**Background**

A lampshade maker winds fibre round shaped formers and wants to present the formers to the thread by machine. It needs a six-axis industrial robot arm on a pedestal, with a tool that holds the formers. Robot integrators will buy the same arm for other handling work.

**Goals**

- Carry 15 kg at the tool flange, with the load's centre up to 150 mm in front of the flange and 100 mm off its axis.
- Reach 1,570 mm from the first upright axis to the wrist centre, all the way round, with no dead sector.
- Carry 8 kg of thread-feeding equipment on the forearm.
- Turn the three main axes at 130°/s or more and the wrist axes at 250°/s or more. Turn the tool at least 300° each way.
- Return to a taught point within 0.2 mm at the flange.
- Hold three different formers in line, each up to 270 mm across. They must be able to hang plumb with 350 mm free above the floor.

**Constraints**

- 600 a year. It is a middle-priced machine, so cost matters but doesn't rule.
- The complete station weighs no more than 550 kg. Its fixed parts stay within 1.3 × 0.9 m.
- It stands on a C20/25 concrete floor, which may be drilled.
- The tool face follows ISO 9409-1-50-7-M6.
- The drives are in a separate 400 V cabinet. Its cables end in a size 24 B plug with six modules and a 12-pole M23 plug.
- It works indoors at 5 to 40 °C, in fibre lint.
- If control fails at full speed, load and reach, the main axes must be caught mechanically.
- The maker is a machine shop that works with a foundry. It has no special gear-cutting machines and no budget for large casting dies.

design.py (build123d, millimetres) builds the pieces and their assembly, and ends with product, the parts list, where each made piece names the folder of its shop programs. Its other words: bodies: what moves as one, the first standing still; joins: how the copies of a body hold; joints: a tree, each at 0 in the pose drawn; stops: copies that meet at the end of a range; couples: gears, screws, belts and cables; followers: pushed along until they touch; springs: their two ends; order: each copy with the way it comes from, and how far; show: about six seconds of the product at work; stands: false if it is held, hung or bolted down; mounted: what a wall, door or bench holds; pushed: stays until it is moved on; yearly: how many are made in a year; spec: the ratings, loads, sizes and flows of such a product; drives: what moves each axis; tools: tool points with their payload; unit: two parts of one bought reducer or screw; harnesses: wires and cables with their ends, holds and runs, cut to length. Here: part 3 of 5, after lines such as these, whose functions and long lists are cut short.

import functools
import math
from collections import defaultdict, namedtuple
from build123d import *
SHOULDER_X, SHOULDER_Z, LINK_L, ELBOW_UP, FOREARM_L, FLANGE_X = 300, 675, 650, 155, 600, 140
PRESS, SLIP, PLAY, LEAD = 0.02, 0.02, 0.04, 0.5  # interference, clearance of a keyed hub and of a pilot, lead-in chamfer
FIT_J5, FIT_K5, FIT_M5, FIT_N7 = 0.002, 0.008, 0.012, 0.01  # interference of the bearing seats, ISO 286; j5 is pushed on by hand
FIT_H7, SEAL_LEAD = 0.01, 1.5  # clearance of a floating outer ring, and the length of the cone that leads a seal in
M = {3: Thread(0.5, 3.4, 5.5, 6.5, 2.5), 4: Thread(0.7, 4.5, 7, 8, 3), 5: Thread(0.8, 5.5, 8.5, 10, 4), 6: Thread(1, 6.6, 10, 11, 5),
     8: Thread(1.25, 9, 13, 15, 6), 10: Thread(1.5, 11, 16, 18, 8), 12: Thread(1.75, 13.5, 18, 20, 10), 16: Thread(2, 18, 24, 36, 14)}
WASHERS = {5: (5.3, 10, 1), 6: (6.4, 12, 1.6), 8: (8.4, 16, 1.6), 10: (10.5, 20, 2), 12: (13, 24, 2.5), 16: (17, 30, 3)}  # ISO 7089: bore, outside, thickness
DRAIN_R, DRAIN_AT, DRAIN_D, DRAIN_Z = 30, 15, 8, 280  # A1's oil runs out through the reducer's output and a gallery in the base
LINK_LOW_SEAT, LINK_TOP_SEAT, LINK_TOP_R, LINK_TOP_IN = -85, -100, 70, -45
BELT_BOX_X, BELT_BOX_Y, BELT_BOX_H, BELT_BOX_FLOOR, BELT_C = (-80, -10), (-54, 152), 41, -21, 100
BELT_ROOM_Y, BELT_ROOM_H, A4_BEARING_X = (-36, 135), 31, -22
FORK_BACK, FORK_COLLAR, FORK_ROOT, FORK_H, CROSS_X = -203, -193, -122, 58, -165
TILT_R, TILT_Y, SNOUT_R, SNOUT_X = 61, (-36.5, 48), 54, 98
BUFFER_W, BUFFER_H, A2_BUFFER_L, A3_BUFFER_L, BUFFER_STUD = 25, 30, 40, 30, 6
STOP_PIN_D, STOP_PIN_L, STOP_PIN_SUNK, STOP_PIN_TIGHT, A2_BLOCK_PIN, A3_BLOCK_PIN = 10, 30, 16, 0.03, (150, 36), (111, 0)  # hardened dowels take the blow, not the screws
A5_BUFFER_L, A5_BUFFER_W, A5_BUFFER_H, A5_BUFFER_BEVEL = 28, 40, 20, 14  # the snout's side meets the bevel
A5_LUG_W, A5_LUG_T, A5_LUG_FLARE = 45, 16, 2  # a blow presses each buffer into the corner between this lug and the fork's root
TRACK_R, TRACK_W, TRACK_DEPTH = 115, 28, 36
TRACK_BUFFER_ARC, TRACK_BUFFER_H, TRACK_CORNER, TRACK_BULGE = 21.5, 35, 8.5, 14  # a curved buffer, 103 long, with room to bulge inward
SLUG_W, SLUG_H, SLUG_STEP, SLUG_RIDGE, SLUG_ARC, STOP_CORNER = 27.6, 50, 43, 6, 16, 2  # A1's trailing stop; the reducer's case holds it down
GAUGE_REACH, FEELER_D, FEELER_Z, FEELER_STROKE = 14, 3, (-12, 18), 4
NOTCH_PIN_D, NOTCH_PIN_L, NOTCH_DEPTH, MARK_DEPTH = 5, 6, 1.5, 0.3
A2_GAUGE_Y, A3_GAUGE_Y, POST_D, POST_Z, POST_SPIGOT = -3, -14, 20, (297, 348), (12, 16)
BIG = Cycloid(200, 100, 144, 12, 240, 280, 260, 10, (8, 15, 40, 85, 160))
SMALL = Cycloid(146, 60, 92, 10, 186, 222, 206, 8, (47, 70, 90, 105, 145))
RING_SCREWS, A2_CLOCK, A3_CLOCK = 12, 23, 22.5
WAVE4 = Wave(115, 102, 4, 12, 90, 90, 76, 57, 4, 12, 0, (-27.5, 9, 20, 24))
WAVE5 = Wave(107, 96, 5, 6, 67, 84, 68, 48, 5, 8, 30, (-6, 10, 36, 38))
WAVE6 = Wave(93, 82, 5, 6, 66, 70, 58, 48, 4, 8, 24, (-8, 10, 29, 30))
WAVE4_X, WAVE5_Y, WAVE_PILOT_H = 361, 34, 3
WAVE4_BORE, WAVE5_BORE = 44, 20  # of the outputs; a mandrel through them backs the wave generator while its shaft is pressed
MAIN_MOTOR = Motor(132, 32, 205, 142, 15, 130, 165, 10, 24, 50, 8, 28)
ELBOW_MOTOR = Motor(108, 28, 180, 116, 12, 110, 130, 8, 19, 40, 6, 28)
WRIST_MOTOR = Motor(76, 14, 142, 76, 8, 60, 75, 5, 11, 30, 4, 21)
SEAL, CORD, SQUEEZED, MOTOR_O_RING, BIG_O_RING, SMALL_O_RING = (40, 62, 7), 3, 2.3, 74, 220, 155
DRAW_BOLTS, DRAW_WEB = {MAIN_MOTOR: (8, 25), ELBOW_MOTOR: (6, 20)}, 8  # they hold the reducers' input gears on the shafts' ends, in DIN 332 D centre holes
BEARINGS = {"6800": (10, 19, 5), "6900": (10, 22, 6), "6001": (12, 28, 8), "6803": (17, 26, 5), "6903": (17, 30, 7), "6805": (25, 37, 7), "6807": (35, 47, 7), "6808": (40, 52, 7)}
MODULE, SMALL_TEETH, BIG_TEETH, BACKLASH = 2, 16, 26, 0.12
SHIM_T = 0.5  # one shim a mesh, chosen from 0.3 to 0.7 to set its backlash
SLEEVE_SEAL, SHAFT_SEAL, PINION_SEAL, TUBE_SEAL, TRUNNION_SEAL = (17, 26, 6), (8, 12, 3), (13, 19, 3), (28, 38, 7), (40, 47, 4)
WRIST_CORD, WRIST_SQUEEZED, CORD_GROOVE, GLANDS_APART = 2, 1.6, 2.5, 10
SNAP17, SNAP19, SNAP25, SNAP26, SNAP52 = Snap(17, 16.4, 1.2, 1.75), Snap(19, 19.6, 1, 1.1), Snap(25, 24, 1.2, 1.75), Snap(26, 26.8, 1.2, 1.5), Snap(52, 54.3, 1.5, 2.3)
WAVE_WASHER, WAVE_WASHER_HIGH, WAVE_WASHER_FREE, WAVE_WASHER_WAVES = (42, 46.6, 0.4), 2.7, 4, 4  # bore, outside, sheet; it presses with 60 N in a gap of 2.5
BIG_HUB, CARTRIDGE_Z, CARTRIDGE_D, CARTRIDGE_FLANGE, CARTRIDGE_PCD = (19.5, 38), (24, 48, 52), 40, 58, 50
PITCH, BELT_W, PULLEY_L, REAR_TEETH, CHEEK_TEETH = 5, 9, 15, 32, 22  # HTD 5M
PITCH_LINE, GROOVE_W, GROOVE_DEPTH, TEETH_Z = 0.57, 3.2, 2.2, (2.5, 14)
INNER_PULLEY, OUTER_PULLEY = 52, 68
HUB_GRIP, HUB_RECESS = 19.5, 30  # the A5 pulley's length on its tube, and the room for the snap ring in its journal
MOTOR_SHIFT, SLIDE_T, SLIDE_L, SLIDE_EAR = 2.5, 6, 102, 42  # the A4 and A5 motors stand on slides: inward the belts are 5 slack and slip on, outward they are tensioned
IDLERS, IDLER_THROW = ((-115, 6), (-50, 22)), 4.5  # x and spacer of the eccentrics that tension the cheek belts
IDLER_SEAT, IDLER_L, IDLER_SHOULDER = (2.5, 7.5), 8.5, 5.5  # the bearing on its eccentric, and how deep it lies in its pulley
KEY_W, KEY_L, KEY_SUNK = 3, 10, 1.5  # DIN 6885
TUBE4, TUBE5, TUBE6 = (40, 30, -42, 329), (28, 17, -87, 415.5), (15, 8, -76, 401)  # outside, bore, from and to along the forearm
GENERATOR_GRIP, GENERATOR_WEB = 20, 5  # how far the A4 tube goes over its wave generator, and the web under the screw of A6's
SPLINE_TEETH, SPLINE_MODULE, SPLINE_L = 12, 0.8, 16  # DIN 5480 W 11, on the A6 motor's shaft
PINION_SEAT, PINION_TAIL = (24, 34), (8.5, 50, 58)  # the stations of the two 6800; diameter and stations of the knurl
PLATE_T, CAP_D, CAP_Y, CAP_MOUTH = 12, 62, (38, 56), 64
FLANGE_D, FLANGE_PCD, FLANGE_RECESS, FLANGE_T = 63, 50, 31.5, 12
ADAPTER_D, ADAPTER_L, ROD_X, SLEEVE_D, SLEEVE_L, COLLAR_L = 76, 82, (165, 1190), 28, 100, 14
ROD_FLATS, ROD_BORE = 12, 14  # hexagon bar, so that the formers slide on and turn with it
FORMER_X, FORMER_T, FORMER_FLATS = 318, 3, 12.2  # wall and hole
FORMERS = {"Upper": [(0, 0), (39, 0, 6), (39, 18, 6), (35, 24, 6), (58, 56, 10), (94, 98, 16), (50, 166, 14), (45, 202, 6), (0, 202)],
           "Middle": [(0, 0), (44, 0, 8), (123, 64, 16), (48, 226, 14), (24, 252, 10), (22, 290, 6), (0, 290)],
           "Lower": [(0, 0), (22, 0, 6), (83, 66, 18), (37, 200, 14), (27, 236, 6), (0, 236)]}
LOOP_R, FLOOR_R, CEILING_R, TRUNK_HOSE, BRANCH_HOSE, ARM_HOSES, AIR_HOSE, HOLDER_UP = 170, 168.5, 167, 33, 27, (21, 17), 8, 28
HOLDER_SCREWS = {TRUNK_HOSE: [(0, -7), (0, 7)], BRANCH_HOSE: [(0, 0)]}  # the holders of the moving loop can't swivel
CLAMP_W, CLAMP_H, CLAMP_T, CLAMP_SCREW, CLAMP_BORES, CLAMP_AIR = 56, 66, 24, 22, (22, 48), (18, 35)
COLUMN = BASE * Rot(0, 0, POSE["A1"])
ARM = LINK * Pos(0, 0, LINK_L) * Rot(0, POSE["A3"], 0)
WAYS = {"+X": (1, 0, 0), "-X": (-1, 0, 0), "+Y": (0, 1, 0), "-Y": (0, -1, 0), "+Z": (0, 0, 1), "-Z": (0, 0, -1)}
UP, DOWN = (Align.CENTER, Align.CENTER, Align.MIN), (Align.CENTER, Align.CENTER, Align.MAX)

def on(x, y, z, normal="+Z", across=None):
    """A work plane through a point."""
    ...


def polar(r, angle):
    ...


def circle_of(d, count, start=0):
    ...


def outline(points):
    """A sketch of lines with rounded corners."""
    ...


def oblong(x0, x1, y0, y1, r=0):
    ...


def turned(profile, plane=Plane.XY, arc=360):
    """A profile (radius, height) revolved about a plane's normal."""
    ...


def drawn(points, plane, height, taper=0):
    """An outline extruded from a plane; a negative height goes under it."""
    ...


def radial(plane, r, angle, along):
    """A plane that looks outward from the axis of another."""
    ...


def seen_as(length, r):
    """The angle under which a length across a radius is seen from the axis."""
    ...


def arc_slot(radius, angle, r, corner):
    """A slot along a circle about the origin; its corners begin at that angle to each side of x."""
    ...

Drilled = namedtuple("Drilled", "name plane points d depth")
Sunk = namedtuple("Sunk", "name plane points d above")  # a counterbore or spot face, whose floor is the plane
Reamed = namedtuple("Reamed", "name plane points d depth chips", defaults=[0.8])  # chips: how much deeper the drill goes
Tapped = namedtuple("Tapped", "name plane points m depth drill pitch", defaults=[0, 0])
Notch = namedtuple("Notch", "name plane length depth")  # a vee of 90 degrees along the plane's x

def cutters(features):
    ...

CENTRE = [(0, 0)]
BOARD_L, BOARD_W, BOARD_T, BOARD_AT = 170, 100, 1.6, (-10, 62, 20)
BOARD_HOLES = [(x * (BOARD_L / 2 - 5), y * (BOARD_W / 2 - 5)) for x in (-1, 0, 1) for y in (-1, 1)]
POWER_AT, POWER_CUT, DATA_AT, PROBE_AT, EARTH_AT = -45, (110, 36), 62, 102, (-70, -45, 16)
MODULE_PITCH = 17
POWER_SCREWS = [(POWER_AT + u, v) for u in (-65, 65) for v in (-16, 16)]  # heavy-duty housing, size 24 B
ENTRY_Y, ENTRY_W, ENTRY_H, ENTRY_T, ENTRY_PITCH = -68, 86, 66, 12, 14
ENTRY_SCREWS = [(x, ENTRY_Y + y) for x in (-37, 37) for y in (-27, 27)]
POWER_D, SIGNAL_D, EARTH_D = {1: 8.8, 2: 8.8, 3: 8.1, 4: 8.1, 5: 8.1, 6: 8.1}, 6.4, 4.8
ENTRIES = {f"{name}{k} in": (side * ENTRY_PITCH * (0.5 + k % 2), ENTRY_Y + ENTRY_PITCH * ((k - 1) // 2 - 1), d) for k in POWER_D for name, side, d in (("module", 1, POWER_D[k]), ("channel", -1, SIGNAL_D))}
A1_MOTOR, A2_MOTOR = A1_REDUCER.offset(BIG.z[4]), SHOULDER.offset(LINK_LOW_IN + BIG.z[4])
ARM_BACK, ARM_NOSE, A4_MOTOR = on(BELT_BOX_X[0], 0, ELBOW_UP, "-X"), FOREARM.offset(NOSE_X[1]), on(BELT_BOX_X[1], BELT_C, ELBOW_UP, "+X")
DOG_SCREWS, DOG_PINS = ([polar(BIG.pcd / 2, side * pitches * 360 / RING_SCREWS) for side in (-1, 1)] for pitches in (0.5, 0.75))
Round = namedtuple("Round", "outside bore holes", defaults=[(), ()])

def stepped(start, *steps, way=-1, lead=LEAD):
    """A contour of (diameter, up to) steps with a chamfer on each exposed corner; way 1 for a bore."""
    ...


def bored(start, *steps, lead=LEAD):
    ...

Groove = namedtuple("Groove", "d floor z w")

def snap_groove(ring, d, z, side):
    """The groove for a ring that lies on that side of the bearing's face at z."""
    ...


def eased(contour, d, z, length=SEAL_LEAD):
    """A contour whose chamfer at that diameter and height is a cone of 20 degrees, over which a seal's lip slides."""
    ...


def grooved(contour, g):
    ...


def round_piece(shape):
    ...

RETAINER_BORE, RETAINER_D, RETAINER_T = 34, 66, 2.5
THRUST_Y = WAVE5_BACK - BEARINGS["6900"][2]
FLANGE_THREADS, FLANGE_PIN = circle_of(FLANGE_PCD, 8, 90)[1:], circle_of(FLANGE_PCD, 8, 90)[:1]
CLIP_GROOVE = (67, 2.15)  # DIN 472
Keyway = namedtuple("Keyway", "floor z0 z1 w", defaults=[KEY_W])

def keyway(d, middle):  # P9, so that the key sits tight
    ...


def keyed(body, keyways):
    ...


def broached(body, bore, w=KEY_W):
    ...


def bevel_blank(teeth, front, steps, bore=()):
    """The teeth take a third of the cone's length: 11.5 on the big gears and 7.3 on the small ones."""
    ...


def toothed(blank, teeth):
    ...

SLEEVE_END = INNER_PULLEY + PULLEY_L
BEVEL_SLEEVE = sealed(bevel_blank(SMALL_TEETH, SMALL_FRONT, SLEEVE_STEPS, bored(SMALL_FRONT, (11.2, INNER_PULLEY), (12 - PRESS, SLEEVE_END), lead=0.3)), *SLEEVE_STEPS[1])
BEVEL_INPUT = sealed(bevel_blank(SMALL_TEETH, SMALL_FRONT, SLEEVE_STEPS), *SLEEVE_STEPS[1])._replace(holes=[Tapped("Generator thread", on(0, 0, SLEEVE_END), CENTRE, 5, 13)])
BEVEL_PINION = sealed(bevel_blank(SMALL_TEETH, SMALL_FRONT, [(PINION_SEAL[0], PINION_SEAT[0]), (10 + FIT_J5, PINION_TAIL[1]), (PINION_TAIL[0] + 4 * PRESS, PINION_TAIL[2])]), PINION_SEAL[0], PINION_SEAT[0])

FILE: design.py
# The keyed tube gear is only 0.012 tight; that closes the seat of the two 6800 bearings under it by 0.006, which is most of their fit.
BEVEL_TUBE_GEAR, BEVEL_WHEEL = (bevel_blank(BIG_TEETH, BIG_HUB[0], [(RETAINER_BORE - 2, end - 1), (round(bore) + 4, end)], bored(BIG_HUB[0], (bore, end), lead=0.3))
                                for bore, end in ((25, BIG_HUB[1]), (12 - PRESS, BIG_HUB[1] - SHIM_T)))
SLEEVE_KEYS = [keyway(17, INNER_PULLEY + PULLEY_L / 2)]


def make_bevel_sleeve():
    return keyed(toothed(BEVEL_SLEEVE, SMALL_TEETH), SLEEVE_KEYS)


def make_bevel_input_shaft():
    return keyed(toothed(BEVEL_INPUT, SMALL_TEETH), SLEEVE_KEYS)


def make_bevel_pinion():  # its knurled tail bites into the A6 tube, whose nose shuts the two inner rings in against the pinion's neck
    return toothed(BEVEL_PINION, SMALL_TEETH)


def make_bevel_tube_gear():
    return broached(toothed(BEVEL_TUBE_GEAR, BIG_TEETH), 25)


def make_bevel_wheel():
    return broached(toothed(BEVEL_WHEEL, BIG_TEETH), 12)


SHAFT_END = -OUTER_PULLEY - PULLEY_L
APEX_X = FOREARM_L + CROSS_X
CROSS_SHAFT = Round(eased(stepped(SHAFT_END, (8, -INNER_PULLEY), (10, BIG_HUB[0] - 3), (15, BIG_HUB[0]), (12 + FIT_K5, CAP_Y[0] + 8), lead=0.3), 8, SHAFT_END))
TILT_SHAFT = Round(eased(stepped(SHAFT_END, (8, -INNER_PULLEY), (10, THRUST_Y - 3), (13.5, THRUST_Y), (10 + FIT_K5, 44), lead=0.3), 8, SHAFT_END))
CROSS_SHAFT_KEYS = [keyway(8, SHAFT_END + PULLEY_L / 2), keyway(12, sum(BIG_HUB) / 2)]
TILT_SHAFT_KEYS = [keyway(8, SHAFT_END + PULLEY_L / 2), keyway(10, 36)]
A4_PULLEY_X, A5_PULLEY_X = A4_BEARING_X - PULLEY_L, BELT_BOX_X[0]
A4_GROOVE = Groove(35 + FIT_J5, 33, A4_PULLEY_X - 1.6, 1.6)  # DIN 471
# Each tube is located at the wrist and free to grow at the back: A4's and A5's outer rings float in their seats, and A6's spline slides on its motor.
A4_TUBE = Round(grooved(stepped(TUBE4[2], (35 + FIT_J5, A4_BEARING_X + 7), (TUBE4[0], TUBE4[3])), A4_GROOVE), bored(TUBE4[2], (TUBE4[1], TUBE4[3] - GENERATOR_GRIP), (35 - 2 * PRESS, TUBE4[3])))
A5_SHOULDER, SEAL_LAND = APEX_X - BIG_HUB[1] - 7, TUBE_SEAL[0] - 0.1
A5_GROOVE = snap_groove(SNAP19, 19 - FIT_J5, APEX_X - PINION_SEAT[0], 1)
A5_TAIL_GROOVE = snap_groove(SNAP25, SNAP25.seat, A5_PULLEY_X + PULLEY_L - HUB_GRIP, -1)
A5_TUBE_STEPS = [(SNAP25.seat, A5_PULLEY_X + PULLEY_L), (TUBE5[0], A5_SHOULDER - 12), (SEAL_LAND, A5_SHOULDER), (25 + FIT_M5, TUBE5[3])]
A5_TUBE = Round(grooved(eased(stepped(TUBE5[2], *A5_TUBE_STEPS, lead=0.3), SEAL_LAND, A5_SHOULDER, 1.2), A5_TAIL_GROOVE),
                grooved(bored(TUBE5[2], (TUBE5[1], APEX_X - PINION_SEAT[1]), (A5_GROOVE.d, TUBE5[3]), lead=0.3), A5_GROOVE))
A6_TUBE = Round(stepped(TUBE6[2], (TUBE6[0], TUBE6[3] - 2), (12.8, TUBE6[3]), lead=0.3),
                bored(TUBE6[2], (WRIST_MOTOR.shaft - 2 * SPLINE_MODULE, TUBE6[2] + SPLINE_L + 4), (TUBE6[1], APEX_X - PINION_TAIL[2] - 1), (PINION_TAIL[0], APEX_X - PINION_TAIL[1] - 1), (10 - PRESS, TUBE6[3]), lead=0.2))
A4_TUBE_KEYS = [keyway(35, A4_PULLEY_X + PULLEY_L / 2), Keyway(15.5, TUBE4[3] - 18, TUBE4[3] + 3)]
A5_TUBE_KEYS = [keyway(25, A5_PULLEY_X + PULLEY_L / 2), keyway(25, APEX_X - BIG_HUB[1] + 8)]


def spline(hub=False):
    """The outline of the A6 motor's shaft, or of the bore that slides on it."""
    r = SPLINE_MODULE * SPLINE_TEETH / 2 + 0.3
    low, high = (r - 0.5, r + 0.48) if hub else (r - 0.5, r + 0.32)

    def flank(radius, side, k):
        half = math.pi * r / (2 * SPLINE_TEETH) + SLIP * hub - (radius - r) * math.tan(math.radians(25))
        return polar(radius, 360 * k / SPLINE_TEETH + side * seen_as(half, radius))

    return [flank(radius, side, k) for k in range(SPLINE_TEETH) for radius, side in ((low, -1), (high, -1), (high, 1), (low, 1))]


def make_cross_shaft():
    return keyed(round_piece(CROSS_SHAFT), CROSS_SHAFT_KEYS)


def make_tilt_shaft():
    return keyed(round_piece(TILT_SHAFT), TILT_SHAFT_KEYS)


def make_a4_drive_tube():
    return keyed(round_piece(A4_TUBE), A4_TUBE_KEYS)


def make_a5_drive_tube():
    return keyed(round_piece(A5_TUBE), A5_TUBE_KEYS)


def make_a6_drive_tube():
    with BuildPart() as tube:
        add(round_piece(A6_TUBE))
        add(drawn(spline(True), on(0, 0, TUBE6[2]), SPLINE_L), mode=Mode.SUBTRACT)
    return tube.part


# All driving pulleys slide on over their keys, so that nothing is pressed through a gear and the wrist draws out of the arm again.
Pulley = namedtuple("Pulley", "teeth bore key screw bearing", defaults=[0, None])  # screw: the set screw's length; bearing: the one that its hub carries
PULLEYS = {"motor": Pulley(REAR_TEETH, WRIST_MOTOR.shaft + SLIP, WRIST_MOTOR.key, 8), "a4": Pulley(REAR_TEETH, 35 + SLIP, KEY_W), "a5": Pulley(REAR_TEETH, SNAP25.seat + SLIP, KEY_W, bearing="6807"),
           "sleeve": Pulley(CHEEK_TEETH, 17 + FIT_M5 + SLIP, KEY_W, 4), "shaft": Pulley(CHEEK_TEETH, 8 + SLIP, KEY_W, 8), "idler": Pulley(CHEEK_TEETH, 26 - FIT_N7, 0)}
IDLER_PULLEY_GROOVE = snap_groove(SNAP26, PULLEYS["idler"].bore, IDLER_SHOULDER + BEARINGS["6803"][2], 1)


def pitch_radius(teeth):
    return teeth * PITCH / (2 * math.pi)


def pulley_screw(size):
    """The top of the set screw that bears on a pulley's key."""
    return radial(Plane.XY, round(size.bore) / 2 + KEY_W - KEY_SUNK + size.screw, 0, PULLEY_L / 2)


def pulley_blank(size):
    d, hub, mouth = 2 * (pitch_radius(size.teeth) - PITCH_LINE), round(size.bore) + (5 if size.key else 3), pulley_screw(size).offset(0.5)
    holes = [Sunk("Set screw's well", mouth, CENTRE, 5, math.ceil(d / 2 - mouth.origin.X)), Tapped("Set screw", mouth, CENTRE, 4, size.screw + 4)] if size.screw else []
    bore = bored(0, (size.bore, PULLEY_L), lead=0.3) if size.key else grooved(bored(0, (round(size.bore) - 2, IDLER_SHOULDER), (size.bore, PULLEY_L), lead=0.3), IDLER_PULLEY_GROOVE)
    rim = [(hub, 0), (hub, 1), (round(d + 5), 1), (round(d + 5), TEETH_Z[0]), (d, TEETH_Z[0]), (d, TEETH_Z[1])]
    if size.bearing:
        seat, _, w = BEARINGS[size.bearing]
        journal = [(seat + 3, TEETH_Z[1]), (seat + 3, PULLEY_L), (seat + FIT_K5, PULLEY_L), *stepped(PULLEY_L, (seat + FIT_K5, PULLEY_L + w))[2:]]
        return Round(rim + journal, bored(0, (size.bore, HUB_GRIP), (HUB_RECESS, PULLEY_L + w), lead=0.3))
    return Round(rim + [(hub, TEETH_Z[1]), (hub, PULLEY_L)], bore, holes)


def groove_centre(teeth):
    return pitch_radius(teeth) - PITCH_LINE - GROOVE_DEPTH + GROOVE_W / 2


def pulley(size):
    with BuildPart() as wheel:
        add(round_piece(pulley_blank(size)))
        with BuildSketch(Plane.XY.offset(TEETH_Z[0])):
            with PolarLocations(groove_centre(size.teeth) + 2, size.teeth, 90):
                SlotCenterToCenter(4, GROOVE_W)
        extrude(amount=PULLEY_L, mode=Mode.SUBTRACT)
    return broached(wheel.part, size.bore, size.key) if size.key else wheel.part


def make_motor_pulley():
    return pulley(PULLEYS["motor"])


def make_a4_pulley():
    return pulley(PULLEYS["a4"])


def make_a5_pulley():
    return pulley(PULLEYS["a5"])


def make_sleeve_pulley():
    return pulley(PULLEYS["sleeve"])


def make_shaft_pulley():
    return pulley(PULLEYS["shaft"])


def make_idler_pulley():
    return pulley(PULLEYS["idler"])


IDLER_SOCKET = (0, -IDLER_THROW)
IDLER_GROOVE = snap_groove(SNAP17, 17 + FIT_J5, IDLER_SEAT[0], -1)
IDLER = Round(grooved(stepped(0, (IDLER_GROOVE.d, IDLER_SEAT[1]), (20, IDLER_L), lead=0.3), IDLER_GROOVE), (),
              [Drilled("Screw hole", on(0, IDLER_THROW, 0, "-Z"), CENTRE, M[5].clear, IDLER_L), Drilled("Key hole", on(*IDLER_SOCKET, 0, "-Z"), CENTRE, M[5].key, IDLER_L)])


def make_idler_eccentric():  # a hexagon key turns and holds it; half a turn pushes the belt 9 aside, which takes up 1.2 of its length
    with BuildPart() as eccentric:
        add(round_piece(IDLER))
        with BuildSketch(on(*IDLER_SOCKET, 0)):
            RegularPolygon(M[5].key / 2, 6, major_radius=False)
        extrude(amount=IDLER_L, mode=Mode.SUBTRACT)
    return eccentric.part


# Small turned pieces, the board and the winding tool

# The probe screws onto a cartridge in place of its cap and presses the feeler pin onto the passing notch
GAUGE_THREAD, GAUGE_FLATS, GAUGE_HEX, GAUGE_H, GAUGE_WELL = 9, 12, 6, 16, 2
GAUGE_BUSH, FEELER_COLLAR_L = (FEELER_D + 0.03, 6 + PRESS, 3), 2
FEELER_COLLAR_Z = GAUGE_H - GAUGE_BUSH[2] - FEELER_COLLAR_L
GAUGE_RELIEFS = Groove(6, 4.7, -1.5, 1.5), Groove(10, 8.6, GAUGE_HEX, 1.5)
GAUGE = Round([(5, -GAUGE_THREAD), (6, 0.5 - GAUGE_THREAD), (6, -1.5), (4.7, -1.5), (4.7, 0), (14, 0), (14, GAUGE_HEX), (8.6, GAUGE_HEX), (8.6, GAUGE_HEX + 1.5), (10, GAUGE_HEX + 1.5), (10, GAUGE_H - 0.5), (9, GAUGE_H)],
              [(GAUGE_BUSH[0], -GAUGE_THREAD), (GAUGE_BUSH[0], GAUGE_WELL), (5, GAUGE_WELL), (5, FEELER_COLLAR_Z - FEELER_STROKE), (6, FEELER_COLLAR_Z - FEELER_STROKE), (6, GAUGE_H - 0.3), (6.6, GAUGE_H)])
FEELER_COLLAR = Round([(5.8, 0), (5.8, FEELER_COLLAR_L)], [(FEELER_D - PRESS, 0), (FEELER_D - PRESS, FEELER_COLLAR_L)])
SPRING_D, SPRING_WIRE, SPRING_COILS, SPRING_FREE, SPRING_FITTED = 4.6, 0.4, 6, 12, FEELER_COLLAR_Z - GAUGE_WELL

NOTCH_PIN = Round(stepped(-NOTCH_PIN_L, (NOTCH_PIN_D + PRESS, 0), lead=0.3), (), [Notch("Notch", Plane.XY, NOTCH_PIN_D + 4, NOTCH_DEPTH)])
NOTCH_POST = Round(stepped(POST_Z[0] - POST_Z[1] - POST_SPIGOT[1], (POST_SPIGOT[0] + 2 * PRESS, POST_Z[0] - POST_Z[1]), (POST_D, 0)), (), [Notch("Notch", Plane.XY, POST_D + 4, NOTCH_DEPTH)])
ADAPTER_SCREWS, ADAPTER_GRIP = circle_of(FLANGE_PCD, 4, 45), 41
ROD_SCREWS = [radial(Plane.XY, ADAPTER_D / 2, 90, z) for z in (36, 58)]
ADAPTER = Round([(FLANGE_RECESS - 1, -4), (FLANGE_RECESS - PLAY, -3.5), (FLANGE_RECESS - PLAY, 0), (FLANGE_D, 0), (FLANGE_D, 6), (ADAPTER_D - 2, 6), (ADAPTER_D, 7), (ADAPTER_D, 68), (ADAPTER_D - 6, 71), (34, 71), (26, ADAPTER_L)],
                [(0, -4), (0, ROD_X[0] - FLANGE_X), (ROD_BORE, ROD_X[0] - FLANGE_X), (ROD_BORE, ADAPTER_L)],
                [Sunk("Screw faces", on(0, 0, ADAPTER_GRIP), ADAPTER_SCREWS, M[6].cbore, 30), Drilled("Screw holes", on(0, 0, 0, "-Z"), ADAPTER_SCREWS, M[6].clear, ADAPTER_GRIP),
                 Reamed("Pin hole", on(0, 0, 0, "-Z"), [(x, -y) for x, y in FLANGE_PIN], 6.03, 8), *[Tapped("Set screw", plane, CENTRE, 10, 38, 40.5) for plane in ROD_SCREWS]])
ROD_SLEEVE, ROD_COLLAR = (Round(stepped(0, (SLEEVE_D, length), lead=1), bored(0, (ROD_BORE, length)), [Tapped("Set screw", radial(Plane.XY, SLEEVE_D / 2, 90, 7), CENTRE, 6, 10.5, 13)]) for length in (SLEEVE_L, COLLAR_L))


def make_gauge_cartridge():
    with BuildPart() as body:
        with BuildSketch():
            RegularPolygon(GAUGE_FLATS / 2, 6, major_radius=False)
        extrude(amount=GAUGE_H, both=True)
        add(round_piece(GAUGE), mode=Mode.INTERSECT)
    return body.part


def make_feeler_collar():
    return round_piece(FEELER_COLLAR)


def make_feeler_spring():
    return make_ring(SPRING_D - 2 * SPRING_WIRE, SPRING_D, SPRING_FITTED)


def make_notch_pin():
    return round_piece(NOTCH_PIN)


def make_notch_post():
    return round_piece(NOTCH_POST)


def make_resolver_board():
    with BuildPart() as board:
        Box(BOARD_L, BOARD_W, BOARD_T, align=UP)
        with Locations(*BOARD_HOLES):
            Hole(1.6)
    return board.part


def make_tool_adapter():
    return round_piece(ADAPTER)


def make_rod():
    with BuildPart() as rod:
        with BuildSketch():
            RegularPolygon(ROD_FLATS / 2, 6, major_radius=False)
        extrude(amount=ROD_X[1] - ROD_X[0])
    return rod.part


def make_rod_sleeve():
    return round_piece(ROD_SLEEVE)


def make_rod_collar():
    return round_piece(ROD_COLLAR)


def former(profile):
    points = [Vector(*p[:2]) for p in profile]
    inner = [(0, FORMER_T)]
    for a, b, c, corner in zip(points, points[1:], points[2:], profile[1:]):
        u, v = (b - a).normalized(), (c - b).normalized()
        p = b + Vector(-u.Y - v.Y, u.X + v.X) * (FORMER_T / (1 + u.dot(v)))
        inner.append((p.X, p.Y, corner[2] - math.copysign(FORMER_T, u.cross(v).Z)))
    with BuildPart() as shell:
        add(turned(profile))
        add(turned(inner + [(0, profile[-1][1] - FORMER_T)]), mode=Mode.SUBTRACT)
        with BuildSketch():
            RegularPolygon(FORMER_FLATS / 2, 6, major_radius=False)
        extrude(amount=profile[-1][1], mode=Mode.SUBTRACT)
    return shell.part


def make_upper_former():
    return former(FORMERS["Upper"])


def make_middle_former():
    return former(FORMERS["Middle"])


def make_lower_former():
    return former(FORMERS["Lower"])


# Bought parts


@functools.cache
def make_cap_screw(m, length):  # ISO 4762
    with BuildPart() as screw:
        add(turned([(0, -length), (0.4 * m, -length), (m / 2, 0.1 * m - length), (m / 2, 0), (M[m].head / 2, 0), (M[m].head / 2, 0.9 * m), (M[m].head / 2 - 0.1 * m, m), (0, m)]))
        with BuildSketch(Plane.XY.offset(m)):
            RegularPolygon(M[m].key / 2, 6, major_radius=False)
        extrude(amount=-0.55 * m, mode=Mode.SUBTRACT)
    return screw.part


def socketed(profile, key, top, depth):
    with BuildPart() as screw:
        add(turned(profile))
        with BuildSketch(Plane.XY.offset(top)):
            RegularPolygon(key / 2, 6, major_radius=False)
        extrude(amount=-depth, mode=Mode.SUBTRACT)
    return screw.part


def make_button_screw():  # ISO 7380 M6x12
    return socketed([(0, -12), (2.4, -12), (3, -11.4), (3, 0), (5.25, 0), (5.25, 0.5), (4.3, 2.2, 3), (2.4, 3.3), (0, 3.3)], 4, 3.3, 2.1)


def make_set_screw(m, length):  # ISO 4026
    return socketed([(0, -length), (m / 2 - 0.6, -length), (m / 2, 0.6 - length), (m / 2, 0), (0, 0)], m / 2, 0, m / 2)


def make_oil_plug(m):  # DIN 908
    return socketed([(0, -8), (m / 2, -8), (m / 2, 0), (m / 2 + 2, 0), (m / 2 + 2, 3), (0, 3)], m / 2, 3, 5)


def make_drain_plug():  # DIN 906 M14 x 1.5
    return socketed(oblong(0, 7, -10, 0), 7, 0, 5)


def make_anchor_nut():  # ISO 4032 M16
    with BuildPart() as nut:
        with BuildSketch():
            RegularPolygon(12, 6, major_radius=False)
        extrude(amount=14.8)
        add(turned([(8, 0), (12, 0), (14, 1.5), (14, 13.3), (12, 14.8), (8, 14.8)]), mode=Mode.INTERSECT)
    return nut.part


def make_buffer(length):
    with BuildPart() as buffer:
        with BuildSketch():
            RectangleRounded(BUFFER_W, BUFFER_H, 2)
        extrude(amount=length)
        Cylinder(3, BUFFER_STUD, align=DOWN)
    return buffer.part


def make_track_buffer():  # a straight block, bent into its pocket
    return drawn(arc_slot(TRACK_R + (TRACK_W - SLUG_W) / 4, TRACK_BUFFER_ARC, (TRACK_W + SLUG_W) / 4, TRACK_CORNER), Plane.XY, TRACK_BUFFER_H)


def make_a5_buffer():
    section = [(0, 0, 2 * A5_LUG_FLARE), (A5_BUFFER_L, 0), (A5_BUFFER_L, A5_BUFFER_H - A5_BUFFER_BEVEL), (A5_BUFFER_L - A5_BUFFER_BEVEL, A5_BUFFER_H), (0, A5_BUFFER_H)]
    return drawn(section, Plane.XZ.offset(-A5_BUFFER_W / 2), A5_BUFFER_W)


def make_feeler_pin():
    return turned([(0, FEELER_Z[0]), (FEELER_D / 2, FEELER_Z[0], FEELER_D / 2), (FEELER_D / 2, FEELER_Z[1], 0.3), (0, FEELER_Z[1])])


def make_gauge_cap():
    return turned([(5, 0), (6.2, 0), (6.2, 11.5, 1), (0, 11.5), (0, 10), (3, 10), (3, 7), (5, 7)])


def make_hexagon_bolt(m, length, across, head):  # ISO 4017
    with BuildPart() as bolt:
        with BuildSketch():
            RegularPolygon(across / 2, 6, major_radius=False)
        extrude(amount=head)
        Cylinder(m / 2, length, align=DOWN)
    return bolt.part


def make_nut():  # ISO 7040 M6
    with BuildPart() as nut:
        with BuildSketch():
            RegularPolygon(5, 6, major_radius=False)
        extrude(amount=7)
        add(turned([(3, 0), (5, 0), (6, 0.8), (6, 4.4), (5, 5.2), (4.7, 5.2), (4.7, 6.3), (4, 7), (3, 7)]), mode=Mode.INTERSECT)
    return nut.part


def make_ring(bore, d, h):
    return turned(oblong(bore / 2, d / 2, 0, h))


def make_dowel(d, length):  # ISO 2338
    return round_piece(Round(stepped(0, (d, length), lead=0.6)))


def make_key():  # DIN 6885 A
    with BuildPart() as key:
        with BuildSketch(on(0, 0, 0, "+X", "+Z")):
            SlotOverall(KEY_L, KEY_W)
        extrude(amount=KEY_W)
    return key.part


def raceway(r, w):
    """The groove by which the balls hold the rings together along the axis; they are drawn as one with the outer ring."""
    return [(r, 0.3 * w), (r - 0.1 * w, 0.4 * w), (r - 0.1 * w, 0.6 * w), (r, 0.7 * w)]


def make_inner_ring(size):
    d, outer, w = BEARINGS[size]
    land = (d + 0.32 * (outer - d)) / 2
    return turned([(d / 2, 0), (land, 0), *raceway(land, w), (land, w), (d / 2, w)])


def make_outer_ring(size):
    d, outer, w = BEARINGS[size]
    inner, land = (d + 0.32 * (outer - d)) / 2 + 0.03, (outer - 0.3 * (outer - d)) / 2
    return turned([(inner, 0.3), (land, 0.3), (land, 0), (outer / 2, 0), (outer / 2, w), (land, w), (land, w - 0.3), (inner, w - 0.3), *raceway(inner, w)[::-1]])


NEEDLE_BEARING_BORE = 8  # shaft diameter, inside the needles
NEEDLE_BEARING_OD = 12  # outside diameter, once pressed in
NEEDLE_BEARING_L = 10  # width
NEEDLE_BEARING_NEEDLE = 1.5  # needle diameter
NEEDLE_BEARING_N = 15  # needles
NEEDLE_BEARING_WALL = 0.5  # cup wall


def make_needle_bearing_cup():
    with BuildPart() as cup:
        Cylinder(NEEDLE_BEARING_OD / 2, NEEDLE_BEARING_L)
        fillet(cup.edges().filter_by(GeomType.CIRCLE), 0.8 * NEEDLE_BEARING_WALL)  # drawn and rolled over
        Cylinder(NEEDLE_BEARING_OD / 2 - NEEDLE_BEARING_WALL, NEEDLE_BEARING_L - 2 * NEEDLE_BEARING_WALL, mode=Mode.SUBTRACT)
        Cylinder(NEEDLE_BEARING_BORE / 2 + 0.2 * NEEDLE_BEARING_NEEDLE, NEEDLE_BEARING_L, mode=Mode.SUBTRACT)  # the lips keep the cage in
    return Pos(0, 0, NEEDLE_BEARING_L / 2) * cup.part


def make_needle_bearing_needles():
    middle, room = (NEEDLE_BEARING_BORE + NEEDLE_BEARING_NEEDLE) / 2, NEEDLE_BEARING_L - 2 * NEEDLE_BEARING_WALL
    with BuildPart() as needles:
        Cylinder(middle + 0.25 * NEEDLE_BEARING_NEEDLE, room - 0.2)  # the cage
        Cylinder(middle - 0.2 * NEEDLE_BEARING_NEEDLE, room, mode=Mode.SUBTRACT)
        with PolarLocations(middle, NEEDLE_BEARING_N):
            Cylinder(NEEDLE_BEARING_NEEDLE / 2 - 0.01, room - 0.4 * NEEDLE_BEARING_NEEDLE - 0.6)
    return Pos(0, 0, NEEDLE_BEARING_L / 2) * needles.part


def make_o_ring(bore, cord=CORD):
    with BuildPart() as ring:
        Torus((bore + cord) / 2, cord / 2)
    return ring.part


def make_lip_seal(size):  # DIN 3760 A; the lip looks up, toward the lubricant
    r, across, w = size[0] / 2, (size[1] - size[0]) / 2, size[2]
    section = [(0.15, 0), (1, 0), (1, 1), (0.8, 1), (0.8, 0.2), (0.3, 0.2), (0.3, 0.85), (0.1, 0.85), (0, 0.72), (0, 0.64), (0.15, 0.35)]
    return turned([(r + u * across, v * w) for u, v in section])


def make_snap_ring(ring):
    r = ring.groove / 2
    return turned(oblong(*sorted((r, r + math.copysign(ring.width, ring.seat - ring.groove))), 0, ring.t), arc=345)


def make_wave_washer():
    bore, d, t = WAVE_WASHER

    def edge(r):
        return Edge.make_spline([(*polar(r, angle), (WAVE_WASHER_HIGH - t) * (1 + polar(1, WAVE_WASHER_WAVES * angle)[0]) / 2) for angle in range(0, 360, 9)], periodic=True)

    with BuildPart() as washer:
        extrude(Face.make_surface_from_curves(edge(bore / 2), edge(d / 2)), amount=t, dir=(0, 0, 1))
    return washer.part


SHAFT_CLIP_T = 1.5  # ring thickness
SHAFT_CLIP_LUG = 5.6  # height of the lugs, across the ring
SHAFT_CLIP_B = 3.9  # ring's width opposite the gap
SHAFT_CLIP_HOLE = 2.5  # plier holes
SHAFT_CLIP_WIDE = 5.0  # width of a lug, along the ring
SHAFT_CLIP_GROOVE = 33  # groove diameter
SHAFT_CLIP_GAP = 5.0  # gap between the lugs, fitted


def make_shaft_clip_ring():
    inner = SHAFT_CLIP_GROOVE / 2  # it sits on the groove's floor
    across = SHAFT_CLIP_GAP / 2 + SHAFT_CLIP_WIDE / 2  # from the middle to a plier hole
    with BuildPart() as ring:
        with BuildSketch() as flat:
            with Locations((0, 0.2 * SHAFT_CLIP_B)):
                Circle(inner + 0.8 * SHAFT_CLIP_B)  # off centre: the ring thins towards its lugs
            with Locations((-across, -0.6 * inner), (across, -0.6 * inner)):
                Rectangle(SHAFT_CLIP_WIDE, inner + SHAFT_CLIP_LUG, align=(Align.CENTER, Align.MAX))
            Circle(inner + SHAFT_CLIP_LUG, mode=Mode.INTERSECT)
            Circle(inner, mode=Mode.SUBTRACT)
            Rectangle(SHAFT_CLIP_GAP, inner + 2 * SHAFT_CLIP_LUG, align=(Align.CENTER, Align.MAX), mode=Mode.SUBTRACT)
            fillet(flat.vertices(), 0.15 * SHAFT_CLIP_B)
            down = math.sqrt((inner + SHAFT_CLIP_LUG - SHAFT_CLIP_HOLE) ** 2 - across**2)
            with Locations((-across, -down), (across, -down)):
                Circle(SHAFT_CLIP_HOLE / 2, mode=Mode.SUBTRACT)  # for the pliers
        extrude(amount=SHAFT_CLIP_T)
    return ring.part


def make_circlip():  # DIN 472 64 x 2
    r = CLIP_GROOVE[0] / 2
    with BuildPart() as clip:
        with BuildSketch():
            Circle(r + 1)
            with Locations((0.7, 0)):
                Circle(r - 5, mode=Mode.SUBTRACT)
            with Locations((r, 0)):
                RectangleRounded(16, 20, 2)
                Rectangle(20, 8, mode=Mode.SUBTRACT)
            Circle(r, mode=Mode.INTERSECT)
            with Locations((r - 5, -6.5), (r - 5, 6.5)):
                Circle(1.25, mode=Mode.SUBTRACT)
        extrude(amount=2)
    return clip.part


def make_cable_entry():  # frame, gasket and slit grommets are drawn as one
    with BuildPart() as plate:
        with BuildSketch():
            with Locations((0, ENTRY_Y)):
                RectangleRounded(ENTRY_W, ENTRY_H, 7)
            for x, y, d in ENTRIES.values():
                with Locations((x, y)):
                    Circle(d / 2, mode=Mode.SUBTRACT)
        extrude(amount=-ENTRY_T)
        with Locations(*ENTRY_SCREWS):
            Hole(2, ENTRY_T - 2)
    return plate.part


def make_hole_plug(d, wall):
    r, barb = d / 2, -wall - 0.2
    return turned([(0, 2), (r + 2, 2, 1), (r + 2, 0), (r, 0), (r, barb), (r + 0.5, barb), (r - 0.5, barb - 3.3), (r - 1.5, barb - 3.3), (r - 1.5, 0), (0, 0)])


@functools.cache
def make_cycloid_case(size):
    start, low, high, end, _ = size.z
    r, out = (size.body - PLAY) / 2, size.out / 2
    with BuildPart() as case:
        add(turned([(out + 0.1, start), (r, start), (r, low), (size.flange / 2 - 1, low), (size.flange / 2, low + 1), (size.flange / 2, high), (r, high), (r, end - 1), (r - 1, end), (out + 0.1, end),
                    (out + 0.1, end - 11.9), (out + 6.1, end - 17.9), (out + 6.1, start + 17.9), (out + 0.1, start + 11.9)]))
        with Locations(on(0, 0, low, "-Z")):
            if size is BIG:
                with PolarLocations(size.pcd / 2, RING_SCREWS, 15):
                    CounterBoreHole(M[size.m].clear / 2, 8.5, 11, high - low)
                with Locations(Rot(0, 0, 180 / RING_SCREWS)), Locations(*DOG_PINS):
                    Cylinder(STOP_PIN_D / 2, high - low, align=DOWN, mode=Mode.SUBTRACT)
            with PolarLocations(size.pcd / 2, RING_SCREWS):
                Cylinder((size.m if size is BIG else M[size.m].clear) / 2, high - low, align=DOWN, mode=Mode.SUBTRACT)
    return case.part


def make_cycloid_output(size, drained=False):
    start, _, _, end, _ = size.z
    out, pilot = size.out / 2, (size.pilot - PLAY) / 2
    with BuildPart() as carrier:
        add(turned([(0, -6), (pilot - 1, -6), (pilot, -5), (pilot, 0), (out - 1, 0), (out, 1), (out, start + 12), (out + 6, start + 18), (out + 6, end - 18), (out, end - 12), (out, end - 2),
                    (14.1, end - 2), (14.1, end - 40), (0, end - 40)]))
        with PolarLocations(size.out_pcd / 2, RING_SCREWS):
            Cylinder(size.out_m / 2, 2 * size.out_m, align=UP, mode=Mode.SUBTRACT)
        if drained:  # the oil hole, which stays plugged on the other axes
            with Locations(polar(DRAIN_R, DRAIN_AT)):
                Hole(DRAIN_D / 2)
    return carrier.part


def make_cycloid_input(size, motor):
    (end, face), m, r = size.z[3:], DRAW_BOLTS[motor][0], SEAL[0] / 2
    with BuildPart() as gear:
        add(turned([(0, end - 39), (13, end - 39), (14, end - 38), (14, end - 1), (r - 1.5, end - 1), (r, end + 3), (r, face - 6), (r - 1, face - 4), (0, face - 4)]))
        with Locations((0, 0, face)):
            Cylinder((motor.shaft + FIT_H7) / 2, motor.shaft_l, align=DOWN, mode=Mode.SUBTRACT)
            Box(motor.shaft / 2 + 0.42 * motor.key, motor.key, motor.shaft_l - 2, align=(Align.MIN, Align.CENTER, Align.MAX), mode=Mode.SUBTRACT)
        with Locations(on(0, 0, 0, "-Z")):
            CounterBoreHole(M[m].clear / 2, M[m].cbore / 2, face - motor.shaft_l - DRAW_WEB, face)
    return gear.part


def wave_shaft(size):
    """Diameter of a strain wave unit's input where it passes the back of the housing."""
    return {WAVE4: 35, WAVE5: 18, WAVE6: 26}[size]


def make_wave_housing(size):
    back, flange, top, _ = size.z
    out, spigot = size.out / 2 + 0.1, (size.spigot - PLAY) / 2
    inner = size.out / 2 - 2.5 if size is WAVE6 else wave_shaft(size) / 2 + 0.1  # A6's back is open, and goes over the wave generator
    with BuildPart() as case:
        add(turned([(inner, back), (spigot - 0.8, back), (spigot, back + 0.8), (spigot, 0), (size.flange / 2, 0), (size.flange / 2, flange), (size.body / 2, flange), (size.body / 2, top),
                    (out, top), (out, top - 3), (out + 3, top - 6), (out, top - 9), (out, 1), (inner, 1)]))
        with PolarLocations(size.pcd / 2, size.screws):
            Cylinder(M[size.m].clear / 2, flange, align=UP, mode=Mode.SUBTRACT)
    return case.part


def make_wave_output(size):
    _, _, top, face = size.z
    out = size.out / 2
    bore = {WAVE4: WAVE4_BORE, WAVE5: WAVE5_BORE, WAVE6: 0}[size] / 2
    tip = face + WAVE_PILOT_H
    middle = [(size.pilot / 2, face), (size.pilot / 2, tip - 0.5), (size.pilot / 2 - 0.5, tip), (bore, tip), (bore, face - 13), (out - 3, face - 13)] if size.pilot else [(bore, face), (bore, face - 11), (out - 3, face - 11)]
    with BuildPart() as cup:
        add(turned([(out - 3, 1.2), (out, 1.2), (out, top - 9), (out + 3, top - 6), (out, top - 3), (out, face - 0.5), (out - 0.5, face), *middle]))
        with Locations((0, 0, face)), PolarLocations(size.out_pcd / 2, size.out_screws):
            Cylinder(size.out_m / 2, 2.2 * size.out_m, align=DOWN, mode=Mode.SUBTRACT)
    return cup.part


def make_wave_generator(size, start, bore):
    r, cam = wave_shaft(size) / 2, size.out / 2 - 3.1
    with BuildPart() as hub:
        add(turned([(bore / 2, start), (min(r - 0.5, bore / 2 + 2), start), (r, start + 1), (r, 2), (cam, 2), (cam, 10), (bore / 2, 10)]))
        if size is WAVE4:
            with Locations((r - KEY_SUNK, 0, start + 10)):
                add(make_key())
    return hub.part if size is WAVE4 else broached(hub.part, bore)


def make_a6_wave_generator():  # it slides over its key, and a screw draws its web onto the shaft's end
    web = SLEEVE_END - SNOUT_X
    with BuildPart() as hub:
        add(make_wave_generator(WAVE6, INNER_PULLEY + 0.3 - SNOUT_X, 17 + FIT_M5 + SLIP))
        add(turned(oblong(M[5].clear / 2, wave_shaft(WAVE6) / 2, web, web + GENERATOR_WEB)))
    return hub.part


def rotor_profile(motor, gap=0.0):
    """Shaft, magnet rotor, brake disc and resolver rotor, inside the motor's case."""
    l, r, s = motor.length, 0.27 * motor.body + gap, motor.shaft / 2 + 2 + gap / 5
    return [(0, -0.93 * l - gap), (0.5 * r, -0.93 * l - gap), (0.5 * r, -0.85 * l + gap), (s, -0.85 * l + gap), (s, -0.76 * l - gap), (1.2 * r, -0.76 * l - gap), (1.2 * r, -0.72 * l + gap), (s, -0.72 * l + gap),
            (s, -0.64 * l - gap), (r, -0.64 * l - gap), (r, -0.14 * l + gap), (s, -0.14 * l + gap), (s, 0)]


def motor_sockets(motor):
    """The mouths of the power and resolver sockets, as planes that look the way the plugs come out."""
    x = motor.body / 2 + motor.plug / 2 + 6
    if motor is WRIST_MOTOR:
        return [on(x, y, 42 - motor.length) for y in (-13, 13)]
    way = -1 if motor is MAIN_MOTOR else 1
    return [on(x, 30 * way, z - motor.length, "+Y" if way > 0 else "-Y") for z in (78, 40)]


def pilot_height(motor):
    return 2.5 if motor is WRIST_MOTOR else 3.5


@functools.cache
def make_motor_case(motor):
    with BuildPart() as case:
        with BuildSketch():
            Rectangle(motor.body, motor.body)
            chamfer(vertices(), motor.corner)
        extrude(amount=-motor.length)
        chamfer(case.faces().sort_by(Axis.Z)[0].edges(), 2)
        for share in (0.18, 0.68, 0.84):  # joints of the end shields and the resolver cover
            with BuildSketch(Plane.XY.offset(-share * motor.length)) as seam:
                Rectangle(motor.body - 1.6, motor.body - 1.6)
                chamfer(vertices(), motor.corner - 0.5)
                core = seam.face()
                Rectangle(motor.body + 2, motor.body + 2)
                add(core, mode=Mode.SUBTRACT)
            extrude(amount=1, mode=Mode.SUBTRACT)
        with BuildSketch(Plane.XY.offset(-motor.t)):  # flutes for the screws
            with PolarLocations(motor.pcd / 2 + 10, 4, 45):
                SlotCenterToCenter(20, M[motor.m].head + 2)
        extrude(amount=-motor.length, mode=Mode.SUBTRACT)
        with BuildSketch():
            Rectangle(motor.flange, motor.flange)
            Circle(motor.pcd / 2 + 1.3 * motor.m, mode=Mode.INTERSECT)
        extrude(amount=-motor.t)
        Cylinder((motor.pilot - PLAY) / 2, pilot_height(motor), align=UP)
        with Locations((0, 0, -motor.length)):  # cap over the shaft's end
            Cylinder(0.1 * motor.body, 0.06 * motor.body, align=DOWN)
        with PolarLocations(motor.pcd / 2, 4, 45):
            Hole(max(M[motor.m].clear, 5.8) / 2, motor.t)
        for mouth in motor_sockets(motor):
            with Locations(mouth):
                Cylinder(0.41 * motor.plug, 20, align=DOWN)
                with Locations((-4, 0, -16 - 0.45 * motor.plug)):
                    Box(motor.plug + 6, 0.9 * motor.plug, 0.9 * motor.plug)
        add(turned(rotor_profile(motor, 0.4) + [(motor.shaft / 2 + 2.08, 5), (0, 5)]), mode=Mode.SUBTRACT)
    return case.part


def draw_thread(motor):
    m, length = DRAW_BOLTS[motor]
    return Tapped("Centre hole", on(0, 0, motor.shaft_l), CENTRE, m, length - 5)


def make_motor_rotor(motor):
    r = motor.shaft / 2
    with BuildPart() as rotor:
        add(turned(rotor_profile(motor) + [(r, 0), (r, motor.shaft_l - 0.5), (r - 0.5, motor.shaft_l), (0, motor.shaft_l)]))
        with BuildSketch(on(r - 1, 0, 0.6 * motor.shaft_l, "+X", "+Z")):
            SlotOverall(0.6 * motor.shaft_l, motor.key)
        extrude(amount=1 + 0.375 * motor.key)
        if motor in DRAW_BOLTS:
            add(cutters([draw_thread(motor)]), mode=Mode.SUBTRACT)
    return rotor.part


def make_splined_rotor(motor):
    r, start = motor.shaft / 2, motor.shaft_l - SPLINE_L - 2
    with BuildPart() as rotor:
        add(turned(rotor_profile(motor) + [(r, 0), (r, start), (0, start)]))
        add(drawn(spline(), on(0, 0, start), SPLINE_L + 2))
        add(turned([(r - 1.5, motor.shaft_l), (r, motor.shaft_l - 1.5), (r, motor.shaft_l)]), mode=Mode.SUBTRACT)
    return rotor.part


def make_belt(teeth, centres):
    r = pitch_radius(teeth)

    def point(s, h):
        s %= 2 * (centres + math.pi * r)
        turn, s = divmod(s, centres + math.pi * r)
        x, y = (s, r + h) if s < centres else (centres + (r + h) * math.sin((s - centres) / r), (r + h) * math.cos((s - centres) / r))
        return (centres - x, -y) if turn else (x, y)

    tooth = [(-1.55, 0), (-1.35, 1.2), (-0.6, 1.95), (0.6, 1.95), (1.35, 1.2), (1.55, 0)]
    with BuildPart() as belt:
        with BuildSketch():
            with Locations((centres / 2, 0)):
                SlotCenterToCenter(centres, 2 * r + 2.4)
            add(Face(Wire.make_polygon([point(k * PITCH + u, -PITCH_LINE - depth) for k in range(round(teeth + 2 * centres / PITCH)) for u, depth in tooth][::-1])), mode=Mode.SUBTRACT)
        extrude(amount=BELT_W)
    return belt.part


def make_hose_holder(bore):  # its hinged lid is drawn shut, in one with the body
    half, screws = max(19, bore / 2 + 2), HOLDER_SCREWS[bore]
    with BuildPart() as holder:
        with BuildSketch(Plane.XZ):
            add(outline([(-half, 0, 3), (half, 0, 3), (half, HOLDER_UP + half + 1, 16), (-half, HOLDER_UP + half + 1, 16)]))
            with Locations((0, HOLDER_UP)):
                Circle(bore / 2, mode=Mode.SUBTRACT)
        extrude(amount=screws[-1][1] + 8, both=True)
        with Locations(*screws):
            Hole(M[5].clear / 2)
            with Locations((0, 0, 3.5)):
                Cylinder(5, 50, align=UP, mode=Mode.SUBTRACT)
    return holder.part


def make_hose_clamp(bores):  # base plate and jaws are drawn as one
    with BuildPart() as clamp:
        with BuildSketch(Plane.XZ):
            add(outline([(-CLAMP_W / 2, 0), (CLAMP_W / 2, 0), (CLAMP_W / 2, CLAMP_H, 14), (-CLAMP_W / 2, CLAMP_H, 14)]))
            for z, bore in zip(CLAMP_BORES, bores):
                with Locations((0, z)):
                    Circle(bore / 2, mode=Mode.SUBTRACT)
            with Locations(CLAMP_AIR):
                Circle(AIR_HOSE / 2, mode=Mode.SUBTRACT)
            with Locations((-CLAMP_AIR[0], CLAMP_AIR[1])):
                Circle(EARTH_D / 2, mode=Mode.SUBTRACT)
        extrude(amount=CLAMP_T / 2, both=True)
        with Locations((-CLAMP_SCREW, 0), (CLAMP_SCREW, 0)):
            Hole(3, 14)
    return clamp.part


def make_power_socket():
    with BuildPart() as socket:
        with BuildSketch():
            RectangleRounded(140, 43, 4)
        extrude(amount=4)
        with BuildSketch():
            RectangleRounded(120, 43, 5)
        extrude(amount=28)
        with BuildSketch():
            RectangleRounded(POWER_CUT[0] - 4, POWER_CUT[1] - 2, 4)
        extrude(amount=-14)
        with BuildSketch(Plane.XY.offset(12)):
            RectangleRounded(112, 35, 3)
            with GridLocations(MODULE_PITCH, 1, 6, 1):  # one module for each motor
                Rectangle(14, 30, mode=Mode.SUBTRACT)
        extrude(amount=20, mode=Mode.SUBTRACT)
        with Locations(*[(x - POWER_AT, y) for x, y in POWER_SCREWS]):
            Hole(M[4].clear / 2)
    return socket.part


def make_round_socket(m):
    with BuildPart() as socket:
        Cylinder(m / 2, 10, align=DOWN)
        with BuildSketch():
            RegularPolygon(m / 2 + 2.5, 6, major_radius=False)
        extrude(amount=5)
        Cylinder(m / 2 + 1, 20, align=UP)
        with Locations((0, 0, 20)):
            Hole(m / 2 - 1, 11)
    return socket.part


AIR_OUTLET = (41, 0, 34)


def make_air_block():
    with BuildPart() as block:
        Box(64, 36, 24, align=UP)
        chamfer(block.edges().filter_by(Axis.X), 2)
        with Locations(on(32, 0, 12, "+X"), on(-12, -18, 12, "-Y"), on(12, 18, 12, "+Y"), on(-12, 18, 12, "+Y")):  # push-in fittings
            Cylinder(7.5, 16, align=UP)
        with Locations(AIR_OUTLET):  # the upper one is an elbow
            Cylinder(6.5, 22, align=DOWN)
        with Locations((-20, 0), (20, 0)):
            Hole(3, 12)
    return block.part


# Where each copy stands, on which body, and in which order they go together.
# Screws, studs and set screws are tightened to torque with medium thread lock; cap screws are 12.9, and their washers 300 HV.
# A1 to A3 are filled with oil through their plugs, and the wrist's three sealed rooms with semi-fluid gear grease.

PLACES, BODIES, PIECES, JOINS = defaultdict(list), defaultdict(list), {}, []
ORANGE, BLACK, CAST, WROUGHT, STEEL = "#f07818 paint", "black paint", "aluminium A356", "aluminium 6061-T6", "mild steel S235"


def put(name, body, *places):
    names = [f"{name}-{len(PLACES[name]) + k + 1}" for k in range(len(places))]
    PLACES[name] += places
    BODIES[body] += names
    return names


def at(frame, plane, z=0):
    return frame * plane.offset(z).location


def each(place, points):
    return [place * Pos(*point) for point in points]


def point(frame, *p):
    return [round(v, 4) for v in (frame * Pos(*p)).position] if p else point(frame, 0, 0, 0)


def way(frame, direction="+Z", length=1):
    return [round(v * length, 6) for v in (frame * Pos(*WAYS.get(direction, direction))).position - frame.position]


def made(name, material, finish, body, *places, **more):
    PIECES[name] = {"folder": name.lower().replace(" ", "_"), "material": material, "finish": finish, **more}
    return put(name, body, *places)


def bought(name, sold_as, body, *places, **more):
    PIECES[name] = {"bought": sold_as, **more}
    return put(name, body, *places)


def step(copies, frame, travel):
    """The copies come down the frame's z axis, or up it if the travel is negative."""
    return {"put": copies, "from": way(frame, "+Z" if travel > 0 else "-Z"), "travel": abs(travel)}


def path(copies, frame, *moves):
    return {"put": copies, "path": [way(frame, move) for move in moves]}


def group(name, first, *steps):
    return {"group": name, "steps": [{"put": first}, *steps]}


def screws(name, m, length, body, place, points=CENTRE, travel=0):
    return step(bought(name, f"ISO4762 M{m}x{length}", body, *each(place, points), finish="blackened steel"), place, travel or length + 20)


def washered(name, m, length, body, place, points, travel):
    """Cap screws on hardened washers, which keep their heads from sinking into a casting."""
    return [step(bought(f"Washer M{m}", f"ISO7089 M{m}", body, *each(place, points), finish="blackened steel"), place, travel), screws(name, m, length, body, place * Pos(0, 0, WASHERS[m][2]), points, travel)]


def join(how, first, others):
    JOINS.extend([a, b, how] for a in first for b in others)
    return first


def threads(points, m, z0, z1, male=False, pitch=0):
    return [{"male": male, "d": m, "pitch": pitch or M[m].pitch, "from": [x, y, z0], "to": [x, y, z1]} for x, y in points]


def bearing(size, place, shaft_body, shaft, housing_body, housing):
    d, outer, w = BEARINGS[size]
    sold_as = f"sealed ball bearing {size} 2RS C3, {d} x {outer} x {w}"
    look = {"material": "bearing steel", "finish": "bright steel"}
    return (join("press", bought(f"Bearing {size} inner ring", sold_as, shaft_body, place, **look), shaft) + join("press", bought(f"Bearing {size} outer ring", sold_as, housing_body, place, **look), housing))


def needle_bearing(place, shaft_body, sleeve_body, sleeve):
    sold_as = "drawn cup needle bearing HK0810, 8 x 12 x 10"
    return (join("press", bought("Needle bearing cup", sold_as, sleeve_body, place, material="case-hardened sheet steel", finish="bright steel", grams=1.65), sleeve)
            + bought("Needle bearing needles", sold_as, shaft_body, place, material="bearing steel 100Cr6 needles in a steel cage", finish="bright steel", grams=1.35))


def key(frame, seat, body, shaft, *then):
    copy = bought("Parallel key", "parallel key DIN 6885 A 3 x 3 x 10", body, frame * Pos(seat.floor, 0, (seat.z0 + seat.z1) / 2), material="steel C45", finish="bright steel")
    return path(join("press", copy, shaft), frame, (6, 0, 0), *then)


def cycloid(axis, size, motor, place, case_body, out_body, out_place):
    sold_as = f"cycloidal reducer {axis}, {size.flange} across, 121 to 1, rated {1500 if size is BIG else 600} N m, with angular ball bearings for a tilting moment of {3900 if size is BIG else 1900} N m"
    look = {"material": "alloy steel", "finish": "blackened steel" if size is BIG else ORANGE}
    tapped = threads(circle_of(size.pcd, RING_SCREWS), size.m, *size.z[1:3]) if size is BIG else []
    return (bought(f"{axis} reducer case", sold_as, case_body, place, grams=9500 if size is BIG else 4800, threads=tapped, **look)
            + bought(f"{axis} reducer output", sold_as, out_body, out_place, grams=15800 if size is BIG else 9600, threads=threads(circle_of(size.out_pcd, RING_SCREWS), size.out_m, 0, 2 * size.out_m), **look)
            + bought(f"{axis} reducer input gear", sold_as, f"{axis} rotor", motor_turn(axis) * Pos(0, 0, size.z[4]) * Rot(180, 0, 0), grams=635 if size is BIG else 435, material="case-hardened steel", finish="bright steel"))


A6_KEY_WAY = (0, *polar(1, 180 / SMALL_TEETH))  # a tooth of the pinion stands in a gap of its wheel
MOTOR_X = BELT_BOX_X[0] - PLATE_T
MOTORS = {"A1": (MAIN_MOTOR, "column", at(COLUMN, on(*A1_MOTOR.origin, "-Z", "+Y"))), "A2": (MAIN_MOTOR, "column", at(COLUMN, on(*A2_MOTOR.origin, "-Y", "-Z"))),
          "A3": (ELBOW_MOTOR, "arm", at(ARM, on(0, LINK_TOP_IN + SMALL.z[4], 0, "-Y", "-Z"))), "A4": (WRIST_MOTOR, "arm", at(ARM, on(*A4_MOTOR.origin, "-X", "+Y"), -SLIDE_T)),
          "A5": (WRIST_MOTOR, "arm", at(ARM, on(MOTOR_X, BELT_C, ELBOW_UP, "+X", "-Z"), -SLIDE_T)), "A6": (WRIST_MOTOR, "arm", at(ARM, on(MOTOR_X, 0, ELBOW_UP, "+X", "-Z")))}

RATINGS = {MAIN_MOTOR: ("2.8 kW, 11 N m, peak 30 N m, 3300 rpm", 12, 9300, 2900), ELBOW_MOTOR: ("1.5 kW, 5 N m, peak 14 N m, 3300 rpm", 6, 5600, 1700),
           WRIST_MOTOR: ("0.6 kW, 1.4 N m, peak 4 N m, 6000 rpm", 1.5, 2400, 600)}  # rated power, standstill torque and top speed; the brake's torque; grams of case and rotor


def motor_turn(axis):
    return at(ARM, on(MOTOR_X, 0, ELBOW_UP, "+X", A6_KEY_WAY)) if axis == "A6" else MOTORS[axis][2]


def motor(axis):
    size, body, place = MOTORS[axis]
    rating, brake, case, rotor = RATINGS[size]
    sold_as = f"AC servo motor {axis}, {rating}, with resolver, temperature sensor and 24 V holding brake {brake} N m"
    tapped = threads(CENTRE, DRAW_BOLTS[size][0], size.shaft_l, size.shaft_l - draw_thread(size).depth) if size in DRAW_BOLTS else []
    return (bought(f"{axis} motor stator", sold_as, body, place, material="aluminium", finish=BLACK, grams=case)
            + bought(f"{axis} motor rotor", sold_as, f"{axis} rotor", motor_turn(axis), material="steel", finish="bright steel", grams=rotor, threads=tapped))


def motor_screws(axis):
    size, body, place = MOTORS[axis]
    name, length = {MAIN_MOTOR: ("Main motor screw", 30), ELBOW_MOTOR: ("Elbow motor screw", 25), WRIST_MOTOR: ("Wrist motor screw", 16)}[size]
    return screws(name, size.m, length, body, place * Pos(0, 0, -size.t) * Rot(180, 0, 0), circle_of(size.pcd, 4, 45), size.length + 30)


def o_ring(bore, body, place, travel):
    """It lies on the face at the place's origin."""
    return step(bought(f"O-ring {bore}", f"ORING {bore}x{CORD}", body, place * Pos(0, 0, SQUEEZED / 2), material="rubber NBR"), place, travel)


def wrist_o_ring(d, body, place):
    """It seals in a bore of that diameter; the place is its middle."""
    bore = round(d) - 2 * WRIST_CORD
    return bought(f"O-ring {bore}", f"ORING {bore}x{WRIST_CORD}", body, place, material="rubber NBR")


def groove_ring(groove, body, frame):
    return {"put": wrist_o_ring(groove.d, body, frame * Pos(0, 0, groove.z + groove.w / 2)), "in_place": "opened"}


def lip_seal(name, size, grams, body, place, housing):
    return join("press", bought(name, "rotary shaft seal {} x {} x {}, type A, nbr".format(*size), body, place, material="rubber NBR", finish="black rubber", grams=grams), housing)


def snap_ring(ring, body, place, piece):
    sold_as = f"snap ring {'SB' if ring.groove > ring.seat else 'SW'} {ring.seat} x {ring.t}, groove {ring.groove}"
    return join("snap", bought(f"Snap ring {ring.seat}", sold_as, body, place, material="spring steel", finish="blackened steel"), piece)


def dowels(body, place, points, piece):
    """They are pressed into the face at the place's origin."""
    return step(join("press", bought("Dowel", "ISO2338 5x16", body, *each(place * Pos(0, 0, -7.5), points)), piece), place, 20)


def shim(bore, d, body, place):
    """It lies under the place's origin."""
    return bought(f"Shim {bore}", f"shim ring DIN 988 {bore} x {d} x {SHIM_T}", body, place * Pos(0, 0, -SHIM_T), material="steel", finish="bright steel")
